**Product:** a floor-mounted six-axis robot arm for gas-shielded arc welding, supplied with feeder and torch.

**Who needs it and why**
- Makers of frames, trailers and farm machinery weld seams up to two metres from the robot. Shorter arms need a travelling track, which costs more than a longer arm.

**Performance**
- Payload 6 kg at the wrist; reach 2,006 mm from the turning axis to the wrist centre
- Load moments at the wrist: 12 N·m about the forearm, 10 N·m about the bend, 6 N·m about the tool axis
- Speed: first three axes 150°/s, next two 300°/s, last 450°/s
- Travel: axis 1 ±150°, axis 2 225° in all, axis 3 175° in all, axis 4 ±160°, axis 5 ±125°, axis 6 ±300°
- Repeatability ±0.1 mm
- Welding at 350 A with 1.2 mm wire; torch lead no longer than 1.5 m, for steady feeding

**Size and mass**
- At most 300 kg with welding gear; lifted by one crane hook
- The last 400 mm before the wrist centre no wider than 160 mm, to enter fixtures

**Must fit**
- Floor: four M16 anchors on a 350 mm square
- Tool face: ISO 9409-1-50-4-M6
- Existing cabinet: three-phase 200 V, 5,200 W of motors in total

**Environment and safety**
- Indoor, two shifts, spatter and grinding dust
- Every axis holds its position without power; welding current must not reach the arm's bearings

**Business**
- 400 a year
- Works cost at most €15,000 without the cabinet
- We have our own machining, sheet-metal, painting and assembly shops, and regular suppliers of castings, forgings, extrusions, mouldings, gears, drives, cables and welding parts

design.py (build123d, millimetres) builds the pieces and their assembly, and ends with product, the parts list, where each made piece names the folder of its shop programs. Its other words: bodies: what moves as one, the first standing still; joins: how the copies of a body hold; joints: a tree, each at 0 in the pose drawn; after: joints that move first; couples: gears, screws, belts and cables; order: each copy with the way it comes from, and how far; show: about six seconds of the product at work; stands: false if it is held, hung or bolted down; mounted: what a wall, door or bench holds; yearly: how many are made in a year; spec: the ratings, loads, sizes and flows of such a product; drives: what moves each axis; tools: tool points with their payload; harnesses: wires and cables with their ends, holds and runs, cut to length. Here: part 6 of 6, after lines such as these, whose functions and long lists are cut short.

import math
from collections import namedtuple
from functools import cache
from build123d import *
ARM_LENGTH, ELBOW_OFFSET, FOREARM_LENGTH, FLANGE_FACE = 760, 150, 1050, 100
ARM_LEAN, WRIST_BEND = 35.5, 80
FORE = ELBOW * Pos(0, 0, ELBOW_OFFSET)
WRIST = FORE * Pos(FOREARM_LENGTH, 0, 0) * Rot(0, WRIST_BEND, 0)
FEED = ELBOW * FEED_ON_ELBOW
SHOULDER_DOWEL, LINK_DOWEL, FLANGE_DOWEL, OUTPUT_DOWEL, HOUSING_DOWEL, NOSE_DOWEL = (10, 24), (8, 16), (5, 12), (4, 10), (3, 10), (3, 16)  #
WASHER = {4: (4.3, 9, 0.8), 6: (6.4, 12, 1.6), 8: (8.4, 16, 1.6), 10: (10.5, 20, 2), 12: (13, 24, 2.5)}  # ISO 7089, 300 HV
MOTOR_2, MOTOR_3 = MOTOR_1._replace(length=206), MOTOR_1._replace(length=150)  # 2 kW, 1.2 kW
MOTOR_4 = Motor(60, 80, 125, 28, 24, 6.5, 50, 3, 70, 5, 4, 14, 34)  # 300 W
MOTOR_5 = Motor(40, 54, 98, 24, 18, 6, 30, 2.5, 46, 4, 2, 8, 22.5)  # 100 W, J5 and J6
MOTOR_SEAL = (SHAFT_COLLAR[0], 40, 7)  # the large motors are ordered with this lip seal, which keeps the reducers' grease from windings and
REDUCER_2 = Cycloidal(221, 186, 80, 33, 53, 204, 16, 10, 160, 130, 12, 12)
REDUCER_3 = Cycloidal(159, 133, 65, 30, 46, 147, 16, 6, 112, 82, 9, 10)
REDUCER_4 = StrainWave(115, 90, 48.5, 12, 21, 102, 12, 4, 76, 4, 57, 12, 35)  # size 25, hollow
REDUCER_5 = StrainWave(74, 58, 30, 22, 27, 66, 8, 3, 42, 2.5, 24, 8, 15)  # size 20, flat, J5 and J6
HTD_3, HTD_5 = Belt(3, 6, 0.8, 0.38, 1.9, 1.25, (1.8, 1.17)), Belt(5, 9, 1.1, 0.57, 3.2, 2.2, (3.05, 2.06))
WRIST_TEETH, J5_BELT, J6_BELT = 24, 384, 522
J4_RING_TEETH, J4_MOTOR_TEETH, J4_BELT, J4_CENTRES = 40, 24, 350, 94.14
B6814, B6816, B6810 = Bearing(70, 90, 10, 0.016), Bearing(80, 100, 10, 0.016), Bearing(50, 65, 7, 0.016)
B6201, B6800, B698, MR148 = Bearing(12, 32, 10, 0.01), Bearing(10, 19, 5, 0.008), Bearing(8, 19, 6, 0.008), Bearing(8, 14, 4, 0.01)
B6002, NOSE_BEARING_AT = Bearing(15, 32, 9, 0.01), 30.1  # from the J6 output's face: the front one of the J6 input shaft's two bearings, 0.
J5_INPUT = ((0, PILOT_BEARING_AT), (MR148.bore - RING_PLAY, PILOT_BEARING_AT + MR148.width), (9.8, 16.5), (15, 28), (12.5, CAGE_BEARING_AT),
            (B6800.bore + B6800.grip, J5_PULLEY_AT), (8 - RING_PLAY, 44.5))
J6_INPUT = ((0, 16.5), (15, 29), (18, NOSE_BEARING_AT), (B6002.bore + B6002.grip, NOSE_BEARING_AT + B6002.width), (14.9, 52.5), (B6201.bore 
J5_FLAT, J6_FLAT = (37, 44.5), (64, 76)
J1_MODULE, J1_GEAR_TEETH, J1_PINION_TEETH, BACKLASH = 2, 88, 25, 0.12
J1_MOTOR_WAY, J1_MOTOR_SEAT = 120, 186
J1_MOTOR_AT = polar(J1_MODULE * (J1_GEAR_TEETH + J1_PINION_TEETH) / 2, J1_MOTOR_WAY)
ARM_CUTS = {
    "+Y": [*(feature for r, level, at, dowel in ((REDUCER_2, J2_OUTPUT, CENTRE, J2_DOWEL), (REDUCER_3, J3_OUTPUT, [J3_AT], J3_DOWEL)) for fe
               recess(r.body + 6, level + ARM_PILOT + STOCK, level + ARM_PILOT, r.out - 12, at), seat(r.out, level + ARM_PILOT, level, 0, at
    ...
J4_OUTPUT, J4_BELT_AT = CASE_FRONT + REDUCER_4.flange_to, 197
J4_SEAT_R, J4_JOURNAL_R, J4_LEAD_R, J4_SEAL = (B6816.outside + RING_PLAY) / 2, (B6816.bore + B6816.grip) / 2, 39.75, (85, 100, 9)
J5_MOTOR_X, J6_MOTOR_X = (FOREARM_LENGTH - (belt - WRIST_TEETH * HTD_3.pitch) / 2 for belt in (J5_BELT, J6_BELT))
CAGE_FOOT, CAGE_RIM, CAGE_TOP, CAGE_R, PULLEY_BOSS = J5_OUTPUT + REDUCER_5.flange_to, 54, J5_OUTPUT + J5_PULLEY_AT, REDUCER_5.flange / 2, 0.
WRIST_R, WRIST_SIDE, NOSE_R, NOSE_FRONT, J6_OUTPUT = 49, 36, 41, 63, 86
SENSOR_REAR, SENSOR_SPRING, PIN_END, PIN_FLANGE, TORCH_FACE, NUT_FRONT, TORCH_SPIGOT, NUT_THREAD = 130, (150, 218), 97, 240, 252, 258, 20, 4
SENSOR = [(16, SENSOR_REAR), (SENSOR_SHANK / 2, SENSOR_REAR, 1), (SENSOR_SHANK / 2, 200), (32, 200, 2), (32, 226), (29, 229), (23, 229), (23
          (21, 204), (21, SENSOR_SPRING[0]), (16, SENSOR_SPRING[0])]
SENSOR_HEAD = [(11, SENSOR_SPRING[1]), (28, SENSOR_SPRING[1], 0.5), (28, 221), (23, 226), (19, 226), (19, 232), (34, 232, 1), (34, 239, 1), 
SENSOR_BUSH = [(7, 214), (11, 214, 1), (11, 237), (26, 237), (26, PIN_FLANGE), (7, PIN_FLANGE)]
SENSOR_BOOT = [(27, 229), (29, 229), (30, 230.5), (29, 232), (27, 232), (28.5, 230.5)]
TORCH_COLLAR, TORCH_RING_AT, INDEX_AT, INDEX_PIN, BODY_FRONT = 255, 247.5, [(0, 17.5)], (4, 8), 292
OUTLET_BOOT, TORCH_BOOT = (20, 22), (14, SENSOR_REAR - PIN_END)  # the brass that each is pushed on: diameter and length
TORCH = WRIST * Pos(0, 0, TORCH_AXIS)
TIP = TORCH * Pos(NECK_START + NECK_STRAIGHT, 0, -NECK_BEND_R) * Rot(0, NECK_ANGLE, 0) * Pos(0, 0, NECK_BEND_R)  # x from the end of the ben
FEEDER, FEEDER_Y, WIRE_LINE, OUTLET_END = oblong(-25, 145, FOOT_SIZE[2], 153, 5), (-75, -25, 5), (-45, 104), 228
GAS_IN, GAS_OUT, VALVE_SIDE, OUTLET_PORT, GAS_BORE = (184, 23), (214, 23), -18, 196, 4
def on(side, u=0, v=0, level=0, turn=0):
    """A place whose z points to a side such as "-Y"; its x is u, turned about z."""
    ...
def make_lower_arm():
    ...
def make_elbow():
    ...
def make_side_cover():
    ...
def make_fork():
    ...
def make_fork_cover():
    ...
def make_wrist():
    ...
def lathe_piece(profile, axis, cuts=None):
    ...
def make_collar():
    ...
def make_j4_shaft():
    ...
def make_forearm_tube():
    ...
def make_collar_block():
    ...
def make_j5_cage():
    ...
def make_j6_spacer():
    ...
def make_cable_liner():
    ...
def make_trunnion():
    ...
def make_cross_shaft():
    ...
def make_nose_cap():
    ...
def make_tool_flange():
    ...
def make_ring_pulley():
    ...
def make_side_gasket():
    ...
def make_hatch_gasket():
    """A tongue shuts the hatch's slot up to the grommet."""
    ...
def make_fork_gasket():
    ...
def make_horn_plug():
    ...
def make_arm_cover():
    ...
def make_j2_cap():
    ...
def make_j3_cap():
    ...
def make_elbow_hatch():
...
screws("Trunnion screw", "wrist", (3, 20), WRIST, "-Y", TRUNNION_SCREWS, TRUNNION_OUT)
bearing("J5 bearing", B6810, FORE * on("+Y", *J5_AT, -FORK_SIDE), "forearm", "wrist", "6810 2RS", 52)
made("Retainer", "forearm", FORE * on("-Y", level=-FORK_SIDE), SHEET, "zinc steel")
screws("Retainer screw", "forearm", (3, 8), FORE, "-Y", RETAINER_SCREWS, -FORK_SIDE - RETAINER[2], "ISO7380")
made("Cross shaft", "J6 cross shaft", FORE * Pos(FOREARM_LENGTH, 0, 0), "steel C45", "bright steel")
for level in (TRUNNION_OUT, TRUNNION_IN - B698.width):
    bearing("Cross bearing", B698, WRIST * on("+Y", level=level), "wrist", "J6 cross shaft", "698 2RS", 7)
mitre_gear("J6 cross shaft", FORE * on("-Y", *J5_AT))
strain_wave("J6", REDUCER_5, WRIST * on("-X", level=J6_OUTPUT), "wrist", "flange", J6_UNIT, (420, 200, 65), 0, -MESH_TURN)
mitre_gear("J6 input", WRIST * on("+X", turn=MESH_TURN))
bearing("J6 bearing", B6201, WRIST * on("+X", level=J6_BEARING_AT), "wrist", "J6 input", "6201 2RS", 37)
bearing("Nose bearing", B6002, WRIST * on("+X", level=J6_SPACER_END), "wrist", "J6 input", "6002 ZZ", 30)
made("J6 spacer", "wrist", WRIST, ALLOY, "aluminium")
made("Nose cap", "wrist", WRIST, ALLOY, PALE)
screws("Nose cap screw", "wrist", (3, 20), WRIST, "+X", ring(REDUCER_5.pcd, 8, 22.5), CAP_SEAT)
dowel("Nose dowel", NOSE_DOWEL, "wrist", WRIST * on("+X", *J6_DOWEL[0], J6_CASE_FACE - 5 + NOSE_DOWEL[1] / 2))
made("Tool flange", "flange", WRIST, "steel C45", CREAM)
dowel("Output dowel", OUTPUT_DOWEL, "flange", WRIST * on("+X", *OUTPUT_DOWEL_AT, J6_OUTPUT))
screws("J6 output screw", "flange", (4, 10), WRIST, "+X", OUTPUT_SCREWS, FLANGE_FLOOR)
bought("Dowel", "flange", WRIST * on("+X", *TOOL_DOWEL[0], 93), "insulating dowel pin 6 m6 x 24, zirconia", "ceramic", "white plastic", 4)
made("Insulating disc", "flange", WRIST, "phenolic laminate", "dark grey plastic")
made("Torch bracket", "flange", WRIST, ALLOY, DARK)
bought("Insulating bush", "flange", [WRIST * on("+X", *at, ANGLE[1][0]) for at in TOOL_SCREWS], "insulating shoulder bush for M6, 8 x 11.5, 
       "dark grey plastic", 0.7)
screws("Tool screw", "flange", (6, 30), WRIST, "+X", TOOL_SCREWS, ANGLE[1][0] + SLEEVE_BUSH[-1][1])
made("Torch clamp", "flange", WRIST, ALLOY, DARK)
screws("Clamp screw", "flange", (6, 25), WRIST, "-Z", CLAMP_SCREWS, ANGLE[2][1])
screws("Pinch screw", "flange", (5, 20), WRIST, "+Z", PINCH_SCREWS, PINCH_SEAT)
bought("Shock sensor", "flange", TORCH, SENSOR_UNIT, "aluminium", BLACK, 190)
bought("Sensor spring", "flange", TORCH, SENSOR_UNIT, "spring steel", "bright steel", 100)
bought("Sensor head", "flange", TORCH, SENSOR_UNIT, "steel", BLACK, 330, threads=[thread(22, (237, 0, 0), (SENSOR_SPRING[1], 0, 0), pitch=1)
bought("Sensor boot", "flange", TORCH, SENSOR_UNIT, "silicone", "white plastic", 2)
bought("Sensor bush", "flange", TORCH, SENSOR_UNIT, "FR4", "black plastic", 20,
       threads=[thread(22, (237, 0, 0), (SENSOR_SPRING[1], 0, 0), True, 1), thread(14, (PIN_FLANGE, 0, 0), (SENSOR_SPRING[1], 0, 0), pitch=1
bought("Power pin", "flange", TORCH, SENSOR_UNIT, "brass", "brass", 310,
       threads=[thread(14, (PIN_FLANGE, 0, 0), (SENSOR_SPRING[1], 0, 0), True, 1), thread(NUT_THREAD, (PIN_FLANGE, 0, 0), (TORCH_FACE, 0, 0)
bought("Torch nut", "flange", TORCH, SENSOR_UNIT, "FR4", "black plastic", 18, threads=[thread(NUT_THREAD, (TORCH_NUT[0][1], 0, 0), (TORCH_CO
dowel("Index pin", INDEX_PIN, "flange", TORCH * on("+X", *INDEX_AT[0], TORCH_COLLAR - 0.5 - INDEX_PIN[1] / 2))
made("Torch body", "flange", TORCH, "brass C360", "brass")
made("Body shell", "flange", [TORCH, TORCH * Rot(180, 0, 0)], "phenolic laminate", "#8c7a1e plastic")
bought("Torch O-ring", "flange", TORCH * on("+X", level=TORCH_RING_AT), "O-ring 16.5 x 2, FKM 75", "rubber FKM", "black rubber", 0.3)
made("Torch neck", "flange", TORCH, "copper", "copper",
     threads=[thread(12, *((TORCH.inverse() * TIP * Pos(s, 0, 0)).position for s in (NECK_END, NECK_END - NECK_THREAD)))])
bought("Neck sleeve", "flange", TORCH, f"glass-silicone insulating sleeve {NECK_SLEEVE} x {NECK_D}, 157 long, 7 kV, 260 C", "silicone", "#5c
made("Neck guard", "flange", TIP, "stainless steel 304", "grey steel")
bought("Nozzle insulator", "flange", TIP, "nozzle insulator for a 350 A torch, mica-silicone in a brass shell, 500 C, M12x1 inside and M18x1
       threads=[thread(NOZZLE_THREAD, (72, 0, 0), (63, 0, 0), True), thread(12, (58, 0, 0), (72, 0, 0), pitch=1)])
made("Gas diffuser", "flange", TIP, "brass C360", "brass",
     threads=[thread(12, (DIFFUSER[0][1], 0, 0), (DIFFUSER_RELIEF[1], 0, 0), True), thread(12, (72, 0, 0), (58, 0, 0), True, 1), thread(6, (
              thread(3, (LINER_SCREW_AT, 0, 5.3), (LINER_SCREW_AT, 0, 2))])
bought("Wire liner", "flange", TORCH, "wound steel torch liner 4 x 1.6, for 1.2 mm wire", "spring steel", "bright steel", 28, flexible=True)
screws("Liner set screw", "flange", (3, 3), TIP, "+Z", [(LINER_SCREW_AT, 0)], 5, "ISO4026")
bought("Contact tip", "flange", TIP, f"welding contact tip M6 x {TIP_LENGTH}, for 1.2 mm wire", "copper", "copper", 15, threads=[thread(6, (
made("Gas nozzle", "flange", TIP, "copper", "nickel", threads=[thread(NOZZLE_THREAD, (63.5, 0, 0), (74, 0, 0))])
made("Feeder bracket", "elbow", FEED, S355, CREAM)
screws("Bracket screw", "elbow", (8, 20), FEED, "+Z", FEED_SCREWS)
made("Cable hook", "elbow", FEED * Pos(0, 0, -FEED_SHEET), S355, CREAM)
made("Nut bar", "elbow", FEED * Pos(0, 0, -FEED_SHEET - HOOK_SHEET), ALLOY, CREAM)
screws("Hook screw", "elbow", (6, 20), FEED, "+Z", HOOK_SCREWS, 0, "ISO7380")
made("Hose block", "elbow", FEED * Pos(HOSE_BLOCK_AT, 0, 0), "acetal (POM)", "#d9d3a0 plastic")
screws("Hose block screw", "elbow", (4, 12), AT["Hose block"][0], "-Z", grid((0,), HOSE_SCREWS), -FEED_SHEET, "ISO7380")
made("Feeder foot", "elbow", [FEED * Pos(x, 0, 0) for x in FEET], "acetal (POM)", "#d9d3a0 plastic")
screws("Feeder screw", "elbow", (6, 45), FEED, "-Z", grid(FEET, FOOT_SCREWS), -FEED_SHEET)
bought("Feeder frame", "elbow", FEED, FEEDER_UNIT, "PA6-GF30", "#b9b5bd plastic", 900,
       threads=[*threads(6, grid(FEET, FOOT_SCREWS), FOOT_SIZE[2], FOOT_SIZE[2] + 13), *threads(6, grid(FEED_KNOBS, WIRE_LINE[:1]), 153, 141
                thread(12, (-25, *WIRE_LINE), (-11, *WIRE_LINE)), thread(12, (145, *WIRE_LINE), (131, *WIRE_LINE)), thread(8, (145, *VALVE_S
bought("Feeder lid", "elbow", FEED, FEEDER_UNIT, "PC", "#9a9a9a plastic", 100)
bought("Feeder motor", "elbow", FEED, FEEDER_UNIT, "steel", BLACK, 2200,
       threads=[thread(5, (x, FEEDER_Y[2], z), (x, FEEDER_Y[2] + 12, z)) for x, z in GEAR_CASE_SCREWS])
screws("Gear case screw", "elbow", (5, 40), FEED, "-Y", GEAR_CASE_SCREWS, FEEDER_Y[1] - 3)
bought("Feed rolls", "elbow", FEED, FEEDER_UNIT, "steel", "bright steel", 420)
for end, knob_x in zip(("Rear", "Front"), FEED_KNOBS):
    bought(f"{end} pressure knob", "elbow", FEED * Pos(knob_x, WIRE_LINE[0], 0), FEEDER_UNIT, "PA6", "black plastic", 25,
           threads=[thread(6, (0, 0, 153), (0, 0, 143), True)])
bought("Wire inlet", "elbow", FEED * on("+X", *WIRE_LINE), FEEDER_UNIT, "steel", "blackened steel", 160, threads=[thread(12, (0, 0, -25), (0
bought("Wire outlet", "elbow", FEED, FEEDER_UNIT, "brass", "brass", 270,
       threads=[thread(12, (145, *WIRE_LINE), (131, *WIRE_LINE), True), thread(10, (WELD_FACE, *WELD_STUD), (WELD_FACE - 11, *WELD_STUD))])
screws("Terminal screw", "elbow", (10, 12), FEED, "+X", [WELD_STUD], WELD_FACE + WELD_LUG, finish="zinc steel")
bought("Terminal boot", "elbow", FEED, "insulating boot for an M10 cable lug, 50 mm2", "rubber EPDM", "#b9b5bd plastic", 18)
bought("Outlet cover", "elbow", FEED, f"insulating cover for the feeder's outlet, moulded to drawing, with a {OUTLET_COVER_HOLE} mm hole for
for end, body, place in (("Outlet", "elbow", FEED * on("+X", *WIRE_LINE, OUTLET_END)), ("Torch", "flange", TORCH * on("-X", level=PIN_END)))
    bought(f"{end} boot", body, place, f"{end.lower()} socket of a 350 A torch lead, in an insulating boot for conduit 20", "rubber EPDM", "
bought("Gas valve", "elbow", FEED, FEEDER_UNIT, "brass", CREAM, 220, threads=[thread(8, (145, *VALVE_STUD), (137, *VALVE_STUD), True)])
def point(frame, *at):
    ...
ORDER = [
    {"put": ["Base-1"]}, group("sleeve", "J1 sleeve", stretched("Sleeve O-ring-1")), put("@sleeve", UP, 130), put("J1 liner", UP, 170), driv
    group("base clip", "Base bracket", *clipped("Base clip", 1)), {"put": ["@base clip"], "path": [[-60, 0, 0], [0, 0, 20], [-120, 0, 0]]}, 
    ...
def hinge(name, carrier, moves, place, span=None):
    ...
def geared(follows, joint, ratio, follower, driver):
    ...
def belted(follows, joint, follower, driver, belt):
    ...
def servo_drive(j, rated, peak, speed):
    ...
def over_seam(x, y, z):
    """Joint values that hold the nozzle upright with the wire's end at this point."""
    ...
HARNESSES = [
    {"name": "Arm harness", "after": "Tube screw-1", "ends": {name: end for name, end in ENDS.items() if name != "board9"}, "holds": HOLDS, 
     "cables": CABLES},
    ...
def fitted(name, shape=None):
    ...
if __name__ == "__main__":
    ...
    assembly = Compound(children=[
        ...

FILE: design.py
        *fitted("Plug washer", make_washer(10.2, 13.5, 1)),  # Plug washer
        *fitted("Grease plug", make_screw_plug(10, 8, 14, 5)),  # Grease plug
        AT["Drain washer"][0] * make_washer(16.2, 20, 1.5),  # Drain washer-1
        AT["Drain plug"][0] * make_screw_plug(16, 12, 21, 8),  # Drain plug-1
        AT["J2 reducer case"][0] * make_reducer_case(REDUCER_2),  # J2 reducer case-1
        AT["J2 reducer carrier"][0] * make_reducer_carrier(REDUCER_2),  # J2 reducer carrier-1
        AT["J2 case O-ring"][0] * make_o_ring(REDUCER_2.body - 1.2),  # J2 case O-ring-1
        AT["J2 carrier O-ring"][0] * make_o_ring(REDUCER_2.out_pcd - 28),  # J2 carrier O-ring-1
        *fitted("J2 case screw"),  # J2 case screw
        *fitted("J2 washer", make_washer(*WASHER[12])),  # J2 washer
        *fitted("J2 carrier screw"),  # J2 carrier screw
        AT["J2 motor"][0] * make_motor(MOTOR_2),  # J2 motor-1
        AT["J2 brake"][0] * make_brake(MOTOR_2),  # J2 brake-1
        AT["J2 encoder"][0] * make_encoder(MOTOR_2),  # J2 encoder-1
        AT["J2 rotor"][0] * make_rotor(MOTOR_2),  # J2 rotor-1
        AT["J2 oil seal"][0] * make_shaft_seal(*MOTOR_SEAL),  # J2 oil seal-1
        *fitted("J2 motor screw"),  # J2 motor screw
        AT["J2 input gear"][0] * make_input_gear(J2_SHAFT_END),  # J2 input gear-1
        *fitted("J2 draw screw"),  # J2 draw screw
        AT["Lower arm"][0] * make_lower_arm(),  # Lower arm-1
        AT["Arm cover"][0] * make_arm_cover(),  # Arm cover-1
        *fitted("Arm cover screw"),  # Arm cover screw
        AT["J2 cap"][0] * make_j2_cap(),  # J2 cap-1
        AT["J3 cap"][0] * make_j3_cap(),  # J3 cap-1
        *fitted("Cap screw"),  # Cap screw
        AT["J3 reducer case"][0] * make_reducer_case(REDUCER_3),  # J3 reducer case-1
        AT["J3 reducer carrier"][0] * make_reducer_carrier(REDUCER_3),  # J3 reducer carrier-1
        AT["J3 case O-ring"][0] * make_o_ring(REDUCER_3.body - 1.2),  # J3 case O-ring-1
        AT["J3 carrier O-ring"][0] * make_o_ring(REDUCER_3.out_pcd - 28),  # J3 carrier O-ring-1
        *fitted("J3 case screw"),  # J3 case screw
        *fitted("J3 washer", make_washer(*WASHER[10])),  # J3 washer
        *fitted("J3 carrier screw"),  # J3 carrier screw
        AT["J3 motor"][0] * make_motor(MOTOR_3),  # J3 motor-1
        AT["J3 brake"][0] * make_brake(MOTOR_3),  # J3 brake-1
        AT["J3 encoder"][0] * make_encoder(MOTOR_3),  # J3 encoder-1
        AT["J3 rotor"][0] * make_rotor(MOTOR_3),  # J3 rotor-1
        AT["J3 oil seal"][0] * make_shaft_seal(*MOTOR_SEAL),  # J3 oil seal-1
        *fitted("J3 motor screw"),  # J3 motor screw
        AT["J3 input gear"][0] * make_input_gear(J3_SHAFT_END),  # J3 input gear-1
        *fitted("J3 draw screw"),  # J3 draw screw
        AT["Elbow"][0] * make_elbow(),  # Elbow-1
        AT["Side cover"][0] * make_side_cover(),  # Side cover-1
        AT["Side gasket"][0] * make_side_gasket(),  # Side gasket-1
        AT["Horn plug"][0] * make_horn_plug(),  # Horn plug-1
        *fitted("Side cover screw"),  # Side cover screw
        AT["Elbow hatch"][0] * make_elbow_hatch(),  # Elbow hatch-1
        AT["Hatch gasket"][0] * make_hatch_gasket(),  # Hatch gasket-1
        *fitted("Hatch screw"),  # Hatch screw
        AT["Grommet"][0] * make_grommet(),  # Grommet-1
        AT["Motor guard"][0] * make_motor_guard(),  # Motor guard-1
        *fitted("Guard screw"),  # Guard screw
        AT["J4 reducer housing"][0] * make_wave_housing(REDUCER_4),  # J4 reducer housing-1
        AT["J4 reducer output"][0] * make_wave_output(REDUCER_4),  # J4 reducer output-1
        AT["J4 wave generator"][0] * make_j4_wave_generator(),  # J4 wave generator-1
        *fitted("J4 housing screw"),  # J4 housing screw
        AT["Ring pulley"][0] * make_ring_pulley(),  # Ring pulley-1
        *fitted("Ring pulley screw"),  # Ring pulley screw
        AT["J4 motor"][0] * make_motor(MOTOR_4),  # J4 motor-1
        AT["J4 brake"][0] * make_brake(MOTOR_4),  # J4 brake-1
        AT["J4 encoder"][0] * make_encoder(MOTOR_4),  # J4 encoder-1
        AT["J4 rotor"][0] * make_rotor(MOTOR_4),  # J4 rotor-1
        *fitted("J4 motor screw"),  # J4 motor screw
        AT["J4 motor plate"][0] * make_j4_motor_plate(),  # J4 motor plate-1
        *fitted("J4 plate screw"),  # J4 plate screw
        AT["J4 pulley"][0] * make_pulley(HTD_5, J4_MOTOR_TEETH, MOTOR_4.shaft, 26, 8),  # J4 pulley-1
        *fitted("J4 set screw"),  # J4 set screw
        AT["J4 belt"][0] * make_belt(HTD_5, J4_RING_TEETH, J4_MOTOR_TEETH, J4_CENTRES),  # J4 belt-1
        AT["Collar"][0] * make_collar(),  # Collar-1
        AT["Collar dowel"][0] * make_dowel(*FLANGE_DOWEL),  # Collar dowel-1
        *fitted("Collar washer", make_washer(*WASHER[8])),  # Collar washer
        *fitted("Collar screw"),  # Collar screw
        *fitted("Collar block", make_collar_block()),  # Collar block
        *fitted("Block screw"),  # Block screw
        AT["J4 bearing outer ring"][0] * make_outer_ring(B6816),  # J4 bearing outer ring-1
        AT["J4 bearing inner ring"][0] * make_inner_ring(B6816),  # J4 bearing inner ring-1
        AT["J4 seal"][0] * make_shaft_seal(*J4_SEAL),  # J4 seal-1
        AT["J4 shaft"][0] * make_j4_shaft(),  # J4 shaft-1
        *fitted("J4 output screw"),  # J4 output screw
        AT["Cable liner"][0] * make_cable_liner(),  # Cable liner-1
        AT["Forearm tube"][0] * make_forearm_tube(),  # Forearm tube-1
        *fitted("Tube washer", make_washer(*WASHER[6])),  # Tube washer
        *fitted("Tube screw"),  # Tube screw
        *fitted("Flange dowel", make_dowel(*FLANGE_DOWEL)),  # Flange dowel
        AT["Fork"][0] * make_fork(),  # Fork-1
        *fitted("Fork washer", make_washer(*WASHER[6])),  # Fork washer
        *fitted("Fork screw"),  # Fork screw
        AT["J5 motor"][0] * make_motor(MOTOR_5),  # J5 motor-1
        AT["J5 brake"][0] * make_brake(MOTOR_5),  # J5 brake-1
        AT["J5 encoder"][0] * make_encoder(MOTOR_5),  # J5 encoder-1
        AT["J5 rotor"][0] * make_rotor(MOTOR_5),  # J5 rotor-1
        *fitted("J5 motor screw"),  # J5 motor screw
        *fitted("Wrist motor plate", make_wrist_motor_plate()),  # Wrist motor plate
        *fitted("Wrist plate screw"),  # Wrist plate screw
        *fitted("Wrist pulley", make_pulley(HTD_3, WRIST_TEETH, MOTOR_5.shaft, 16, 6)),  # Wrist pulley
        *fitted("Pulley set screw"),  # Pulley set screw
        AT["J5 belt"][0] * make_belt(HTD_3, WRIST_TEETH, WRIST_TEETH, FOREARM_LENGTH - J5_MOTOR_X),  # J5 belt-1
        *fitted("Fork cover", make_fork_cover()),  # Fork cover
        *fitted("Fork gasket", make_fork_gasket()),  # Fork gasket
        *fitted("Fork cover screw"),  # Fork cover screw
        AT["J6 motor"][0] * make_motor(MOTOR_5),  # J6 motor-1
        AT["J6 brake"][0] * make_brake(MOTOR_5),  # J6 brake-1
        AT["J6 encoder"][0] * make_encoder(MOTOR_5),  # J6 encoder-1
        AT["J6 rotor"][0] * make_rotor(MOTOR_5),  # J6 rotor-1
        *fitted("J6 motor screw"),  # J6 motor screw
        AT["J6 belt"][0] * make_belt(HTD_3, WRIST_TEETH, WRIST_TEETH, FOREARM_LENGTH - J6_MOTOR_X),  # J6 belt-1
        AT["J5 reducer housing"][0] * make_wave_housing(REDUCER_5),  # J5 reducer housing-1
        AT["J5 reducer output"][0] * make_wave_output(REDUCER_5),  # J5 reducer output-1
        AT["J5 wave generator"][0] * make_wave_generator(J5_INPUT, J5_FLAT),  # J5 wave generator-1
        AT["J5 cage"][0] * make_j5_cage(),  # J5 cage-1
        AT["Housing dowel"][0] * make_dowel(*HOUSING_DOWEL),  # Housing dowel-1
        AT["Pilot bearing outer ring"][0] * make_outer_ring(MR148),  # Pilot bearing outer ring-1
        AT["Pilot bearing inner ring"][0] * make_inner_ring(MR148),  # Pilot bearing inner ring-1
        AT["Cage bearing outer ring"][0] * make_outer_ring(B6800),  # Cage bearing outer ring-1
        AT["Cage bearing inner ring"][0] * make_inner_ring(B6800),  # Cage bearing inner ring-1
        AT["J5 pulley"][0] * make_pulley(HTD_3, WRIST_TEETH, MOTOR_5.shaft, 12, PULLEY_BOSS),  # J5 pulley-1
        *fitted("J5 set screw"),  # J5 set screw
        *fitted("J5 housing screw"),  # J5 housing screw

        AT["Wrist"][0] * make_wrist(),  # Wrist-1
        *fitted("Output dowel", make_dowel(*OUTPUT_DOWEL)),  # Output dowel
        *fitted("J5 washer", make_washer(*WASHER[4])),  # J5 washer
        *fitted("J5 output screw"),  # J5 output screw
        AT["Trunnion"][0] * make_trunnion(),  # Trunnion-1
        *fitted("Trunnion screw"),  # Trunnion screw
        AT["J5 bearing outer ring"][0] * make_outer_ring(B6810),  # J5 bearing outer ring-1
        AT["J5 bearing inner ring"][0] * make_inner_ring(B6810),  # J5 bearing inner ring-1
        AT["Retainer"][0] * make_retainer(),  # Retainer-1
        *fitted("Retainer screw"),  # Retainer screw
        AT["Cross shaft"][0] * make_cross_shaft(),  # Cross shaft-1
        *fitted("Cross bearing outer ring", make_outer_ring(B698)),  # Cross bearing outer ring
        *fitted("Cross bearing inner ring", make_inner_ring(B698)),  # Cross bearing inner ring
        *fitted("Mitre gear", make_mitre_gear()),  # Mitre gear
        *fitted("Gear set screw"),  # Gear set screw
        AT["J6 reducer housing"][0] * make_wave_housing(REDUCER_5),  # J6 reducer housing-1
        AT["J6 reducer output"][0] * make_wave_output(REDUCER_5),  # J6 reducer output-1
        AT["J6 wave generator"][0] * make_wave_generator(J6_INPUT, J6_FLAT),  # J6 wave generator-1
        AT["J6 bearing outer ring"][0] * make_outer_ring(B6201),  # J6 bearing outer ring-1
        AT["J6 bearing inner ring"][0] * make_inner_ring(B6201),  # J6 bearing inner ring-1
        AT["Nose bearing outer ring"][0] * make_outer_ring(B6002),  # Nose bearing outer ring-1
        AT["Nose bearing inner ring"][0] * make_inner_ring(B6002),  # Nose bearing inner ring-1
        AT["J6 spacer"][0] * make_j6_spacer(),  # J6 spacer-1
        AT["Nose cap"][0] * make_nose_cap(),  # Nose cap-1
        AT["Nose dowel"][0] * make_dowel(*NOSE_DOWEL),  # Nose dowel-1
        *fitted("Nose cap screw"),  # Nose cap screw
        AT["Tool flange"][0] * make_tool_flange(),  # Tool flange-1
        *fitted("J6 output screw"),  # J6 output screw
        AT["Dowel"][0] * make_dowel(6, 24),  # Dowel-1
        AT["Insulating disc"][0] * make_insulating_disc(),  # Insulating disc-1
        AT["Torch bracket"][0] * make_torch_bracket(),  # Torch bracket-1
        *fitted("Insulating bush", make_insulating_bush()),  # Insulating bush
        *fitted("Tool screw"),  # Tool screw
        AT["Torch clamp"][0] * make_torch_clamp(),  # Torch clamp-1
        *fitted("Clamp screw"),  # Clamp screw
        *fitted("Pinch screw"),  # Pinch screw
        AT["Shock sensor"][0] * lathe_piece(SENSOR, "X"),  # Shock sensor-1
        AT["Sensor spring"][0] * make_sensor_spring(),  # Sensor spring-1
        AT["Sensor head"][0] * lathe_piece(SENSOR_HEAD, "X"),  # Sensor head-1
        AT["Sensor boot"][0] * lathe_piece(SENSOR_BOOT, "X"),  # Sensor boot-1
        AT["Sensor bush"][0] * lathe_piece(SENSOR_BUSH, "X"),  # Sensor bush-1
        AT["Power pin"][0] * make_power_pin(),  # Power pin-1
        AT["Torch body"][0] * make_torch_body(),  # Torch body-1
        *fitted("Body shell", make_body_shell()),  # Body shell
        AT["Torch nut"][0] * make_torch_nut(),  # Torch nut-1
        AT["Index pin"][0] * make_dowel(*INDEX_PIN),  # Index pin-1
        AT["Torch O-ring"][0] * make_o_ring(TORCH_SPIGOT - 1.2),  # Torch O-ring-1
        AT["Torch neck"][0] * make_torch_neck(),  # Torch neck-1
        AT["Neck sleeve"][0] * make_neck_sleeve(),  # Neck sleeve-1
        AT["Neck guard"][0] * make_neck_guard(),  # Neck guard-1
        AT["Nozzle insulator"][0] * make_nozzle_insulator(),  # Nozzle insulator-1
        AT["Gas diffuser"][0] * make_gas_diffuser(),  # Gas diffuser-1
        AT["Wire liner"][0] * make_wire_liner(),  # Wire liner-1
        *fitted("Liner set screw"),  # Liner set screw
        AT["Contact tip"][0] * make_contact_tip(),  # Contact tip-1
        AT["Gas nozzle"][0] * make_gas_nozzle(),  # Gas nozzle-1
        AT["Feeder bracket"][0] * make_feeder_bracket(),  # Feeder bracket-1
        *fitted("Bracket screw"),  # Bracket screw
        AT["Cable hook"][0] * make_cable_hook(),  # Cable hook-1
        AT["Nut bar"][0] * make_nut_bar(),  # Nut bar-1
        *fitted("Hook screw"),  # Hook screw
        AT["Hose block"][0] * make_hose_block(),  # Hose block-1
        *fitted("Hose block screw"),  # Hose block screw
        *fitted("Feeder foot", make_feeder_foot()),  # Feeder foot
        *fitted("Feeder screw"),  # Feeder screw
        AT["Feeder frame"][0] * make_feeder_frame(),  # Feeder frame-1
        AT["Feeder lid"][0] * make_feeder_lid(),  # Feeder lid-1
        AT["Feeder motor"][0] * make_feeder_motor(),  # Feeder motor-1
        *fitted("Gear case screw"),  # Gear case screw
        AT["Feed rolls"][0] * make_feed_rolls(),  # Feed rolls-1
        AT["Rear pressure knob"][0] * make_pressure_knob(),  # Rear pressure knob-1
        AT["Front pressure knob"][0] * make_pressure_knob(),  # Front pressure knob-1
        AT["Wire inlet"][0] * make_wire_inlet(),  # Wire inlet-1
        AT["Wire outlet"][0] * make_wire_outlet(),  # Wire outlet-1
        *fitted("Terminal screw"),  # Terminal screw
        AT["Terminal boot"][0] * make_terminal_boot(),  # Terminal boot-1
        AT["Outlet cover"][0] * make_outlet_cover(),  # Outlet cover-1
        AT["Outlet boot"][0] * make_lead_boot(*OUTLET_BOOT),  # Outlet boot-1
        AT["Torch boot"][0] * make_lead_boot(*TORCH_BOOT),  # Torch boot-1
        AT["Gas valve"][0] * make_gas_valve(),  # Gas valve-1
    ])

product = {
    "name": "Six-axis arc welding robot, long arm",
    "yearly": 400,
    "pieces": PIECES,
    "bodies": BODIES,
    # The lip seals are drawn at their nominal size, without the oversize of their rubber jackets
    "joins": [["J1 sleeve-1", "Base-1", "press"], ["J1 seal-1", "Turret-1", "press"], ["J4 seal-1", "Collar-1", "press"], ["Cable liner-1", "J4 shaft-1", "snap"],
              *([f"J1 bearing inner ring-{k}", "J1 centre gear-1", "press"] for k in (1, 2)), ["Nose bearing inner ring-1", "J6 wave generator-1", "press"],
              ["J4 bearing inner ring-1", "J4 shaft-1", "press"], ["J5 bearing outer ring-1", "Fork-1", "press"],
              ["J6 bearing inner ring-1", "J6 wave generator-1", "press"], *([f"Cross bearing inner ring-{k}", "Cross shaft-1", "press"] for k in (1, 2)),
              ["Cage bearing inner ring-1", "J5 wave generator-1", "press"], ["Pilot bearing outer ring-1", "J5 reducer output-1", "press"], ["J1 liner-1", "J1 sleeve-1", "press"],
              *([f"Shoulder dowel-{k}", "Turret-1", "press"] for k in (1, 2)), *([f"Output dowel-{k}", f"J{k + 4} reducer output-1", "press"] for k in (1, 2)),
              ["Collar dowel-1", "Elbow-1", "press"], ["Housing dowel-1", "Fork-1", "press"], ["Nose dowel-1", "Wrist-1", "press"],
              ["Terminal boot-1", "Terminal screw-1", "press"], ["Outlet cover-1", "Wire outlet-1", "press"], ["Outlet boot-1", "Wire outlet-1", "press"], ["Torch boot-1", "Power pin-1", "press"],
              *([f"Body shell-{k}", "Torch body-1", "glue"] for k in (1, 2)),  # epoxy for 200 C
              # The gaskets are self-adhesive, and stay on their housings when a cover comes off
              *([f"{name} gasket-1", f"{housing}-1", "glue"] for name, housing in (("Lid", "Base"), ("Socket", "Base"), ("Side", "Elbow"), ("Hatch", "Elbow"))),
              *([f"Fork gasket-{k}", "Fork-1", "glue"] for k in (1, 2)),
              *([f"Link dowel-{k}", f"J{k} reducer carrier-1", "press"] for k in (1, 2, 3)),
              ["Flange dowel-1", "J4 shaft-1", "press"], ["Flange dowel-2", "Forearm tube-1", "press"], ["Index pin-1", "Power pin-1", "press"],
              ["Horn plug-1", "Side cover-1", "press"], ["Stop sleeve-1", "J1 stop pin-1", "press"], ["Stop sleeve-2", "J3 stop pin-1", "press"],
              ["Cable bush-1", "Duct-1", "snap"], ["Cable bush-2", "Side cover-1", "snap"], ["Grommet-1", "Elbow hatch-1", "snap"],
              ["Battery clip liner-1", "Battery-1", "clamp"], ["Dowel-1", "Tool flange-1", "press"], ["Torch clamp-1", "Shock sensor-1", "clamp"],
              ["Torch neck-1", "Torch body-1", "solder"],  # silver brazed by torch, before the neck is coated
              ["Feeder lid-1", "Feeder frame-1", "snap"]],
    "joints": [hinge("J1", "base", "turret", J1_PLACE, (-170, 170)),
               hinge("J2", "turret", "lower arm", J2_PLACE, (ARM_LEAN - 100, ARM_LEAN + 155)),
               hinge("J3", "lower arm", "elbow", J3_PLACE, (-115, 80)),
               hinge("J4", "elbow", "forearm", FORE * on("+X", level=J4_OUTPUT), (-180, 180)),
               # The bare wrist has both ranges in every pose. With the welding gear on, the controller keeps J5 from folding the torch
               # onto the fork until J6 has turned it aside, and J6 from winding up the torch lead until J5 is straight
               hinge("J5", "forearm", "wrist", WRIST * on("+Y"), (-140 - WRIST_BEND, 140 - WRIST_BEND)) | {"after": {"J6": -90}},
               hinge("J6", "wrist", "flange", WRIST * on("+X", level=J6_OUTPUT), (-360, 360)) | {"after": {"J5": -WRIST_BEND}},
               hinge("J1 input", "turret", "J1 input", J1_PLACE), hinge("J1 rotor", "turret", "J1 rotor", on("+Z", *J1_MOTOR_AT, J1_MOTOR_SEAT)),
               hinge("J2 rotor", "turret", "J2 rotor", J2_PLACE), hinge("J3 rotor", "elbow", "J3 rotor", J3_PLACE),
               hinge("J4 input", "elbow", "J4 input", FORE * on("+X", level=J4_BELT_AT)), hinge("J4 rotor", "elbow", "J4 rotor", J4_MOTOR),
               hinge("J5 input", "forearm", "J5 input", WRIST * on("+Y")), hinge("J5 rotor", "forearm", "J5 rotor", J5_MOTOR),
               hinge("J6 input", "wrist", "J6 input", WRIST * on("+X")), hinge("J6 cross shaft", "wrist", "J6 cross shaft", WRIST * on("-Y")),
               hinge("J6 rotor", "forearm", "J6 rotor", J6_MOTOR)],

    "couples": [geared("J1 input", "J1", -36.75, "J1 centre gear-1", "J1 reducer carrier-1"),
                {"follows": "J1 rotor", "drive": "J1 input", "ratio": -J1_GEAR_TEETH / J1_PINION_TEETH, "between": ["J1 pinion-1", "J1 gear-1"]},
                geared("J2 rotor", "J2", 145.6, "J2 input gear-1", "J2 reducer carrier-1"),
                geared("J3 rotor", "J3", -126, "J3 input gear-1", "J3 reducer carrier-1"),
                geared("J4 input", "J4", -50, "J4 wave generator-1", "J4 reducer output-1"),
                belted("J4 rotor", "J4 input", "J4 pulley-1", "Ring pulley-1", "J4 belt-1"),
                geared("J5 input", "J5", -80, "J5 wave generator-1", "J5 reducer output-1"),
                belted("J5 rotor", "J5 input", "Wrist pulley-1", "J5 pulley-1", "J5 belt-1"),
                geared("J6 input", "J6", -50, "J6 wave generator-1", "J6 reducer output-1"),
                {"follows": "J6 cross shaft", "drive": "J6 input", "ratio": -1, "between": ["Mitre gear-1", "Mitre gear-2"]},
                belted("J6 rotor", "J6 cross shaft", "Wrist pulley-2", "Wrist pulley-3", "J6 belt-1")],
    "drives": [servo_drive("J1", 740, 2200, 165), servo_drive("J2", 1100, 3060, 165), servo_drive("J3", 412, 1029, 175), servo_drive("J4", 39, 98, 350),
               servo_drive("J5", 17.9, 43, 340), servo_drive("J6", 11.2, 33, 520) | {"with": "J5"}],
    "tools": [{"on": "Tool flange-1", "at": point(WRIST, FLANGE_FACE, 0, 0), "payload_kg": 6}],
    "harnesses": HARNESSES,
    "order": ORDER,
    "show": [{"move": {"J1": -60, "J2": 30, "J3": 10, "J4": 60, "J5": -45, "J6": -90}, "seconds": 1.2}, {"move": over_seam(1450, -400, 600), "seconds": 1.2},
             *({"move": over_seam(1450, y, 600), "seconds": 0.6, "steady": True} for y in (-200, 0, 200, 400)),
             {"move": {"J1": 115, "J2": 25, "J3": -10, "J4": -60, "J5": -60, "J6": 90}, "seconds": 1.4},
             {"move": {f"J{k}": 0 for k in range(1, 7)}, "seconds": 1.4}],
    "stands": False,
    "mounted": ["Base-1"],
    "spec": {"grams": 260000, "volts": 200, "watts": 5200, "mates": [["Base-1", "holes 350"], ["Tool flange-1", "PCD 50"]],
             "flows": [{"of": "argon gas", "bar": 2, "in": point(FEED, GAS_IN[0], VALVE_SIDE - 2, GAS_IN[1]), "out": point(FEED, GAS_OUT[0], VALVE_SIDE - 2, GAS_OUT[1]), "bore": 3},
                       {"of": "argon gas", "bar": 0.2, "in": point(FEED, OUTLET_PORT, WIRE_LINE[0] + 8, WIRE_LINE[1]), "out": point(FEED, OUTLET_END - 2, *WIRE_LINE), "bore": 3},
                       {"of": "argon gas", "bar": 0.2, "in": point(TORCH, PIN_END + 2, 0, 0), "out": point(TIP, 130, 5.2, 0), "bore": 2}]},
}
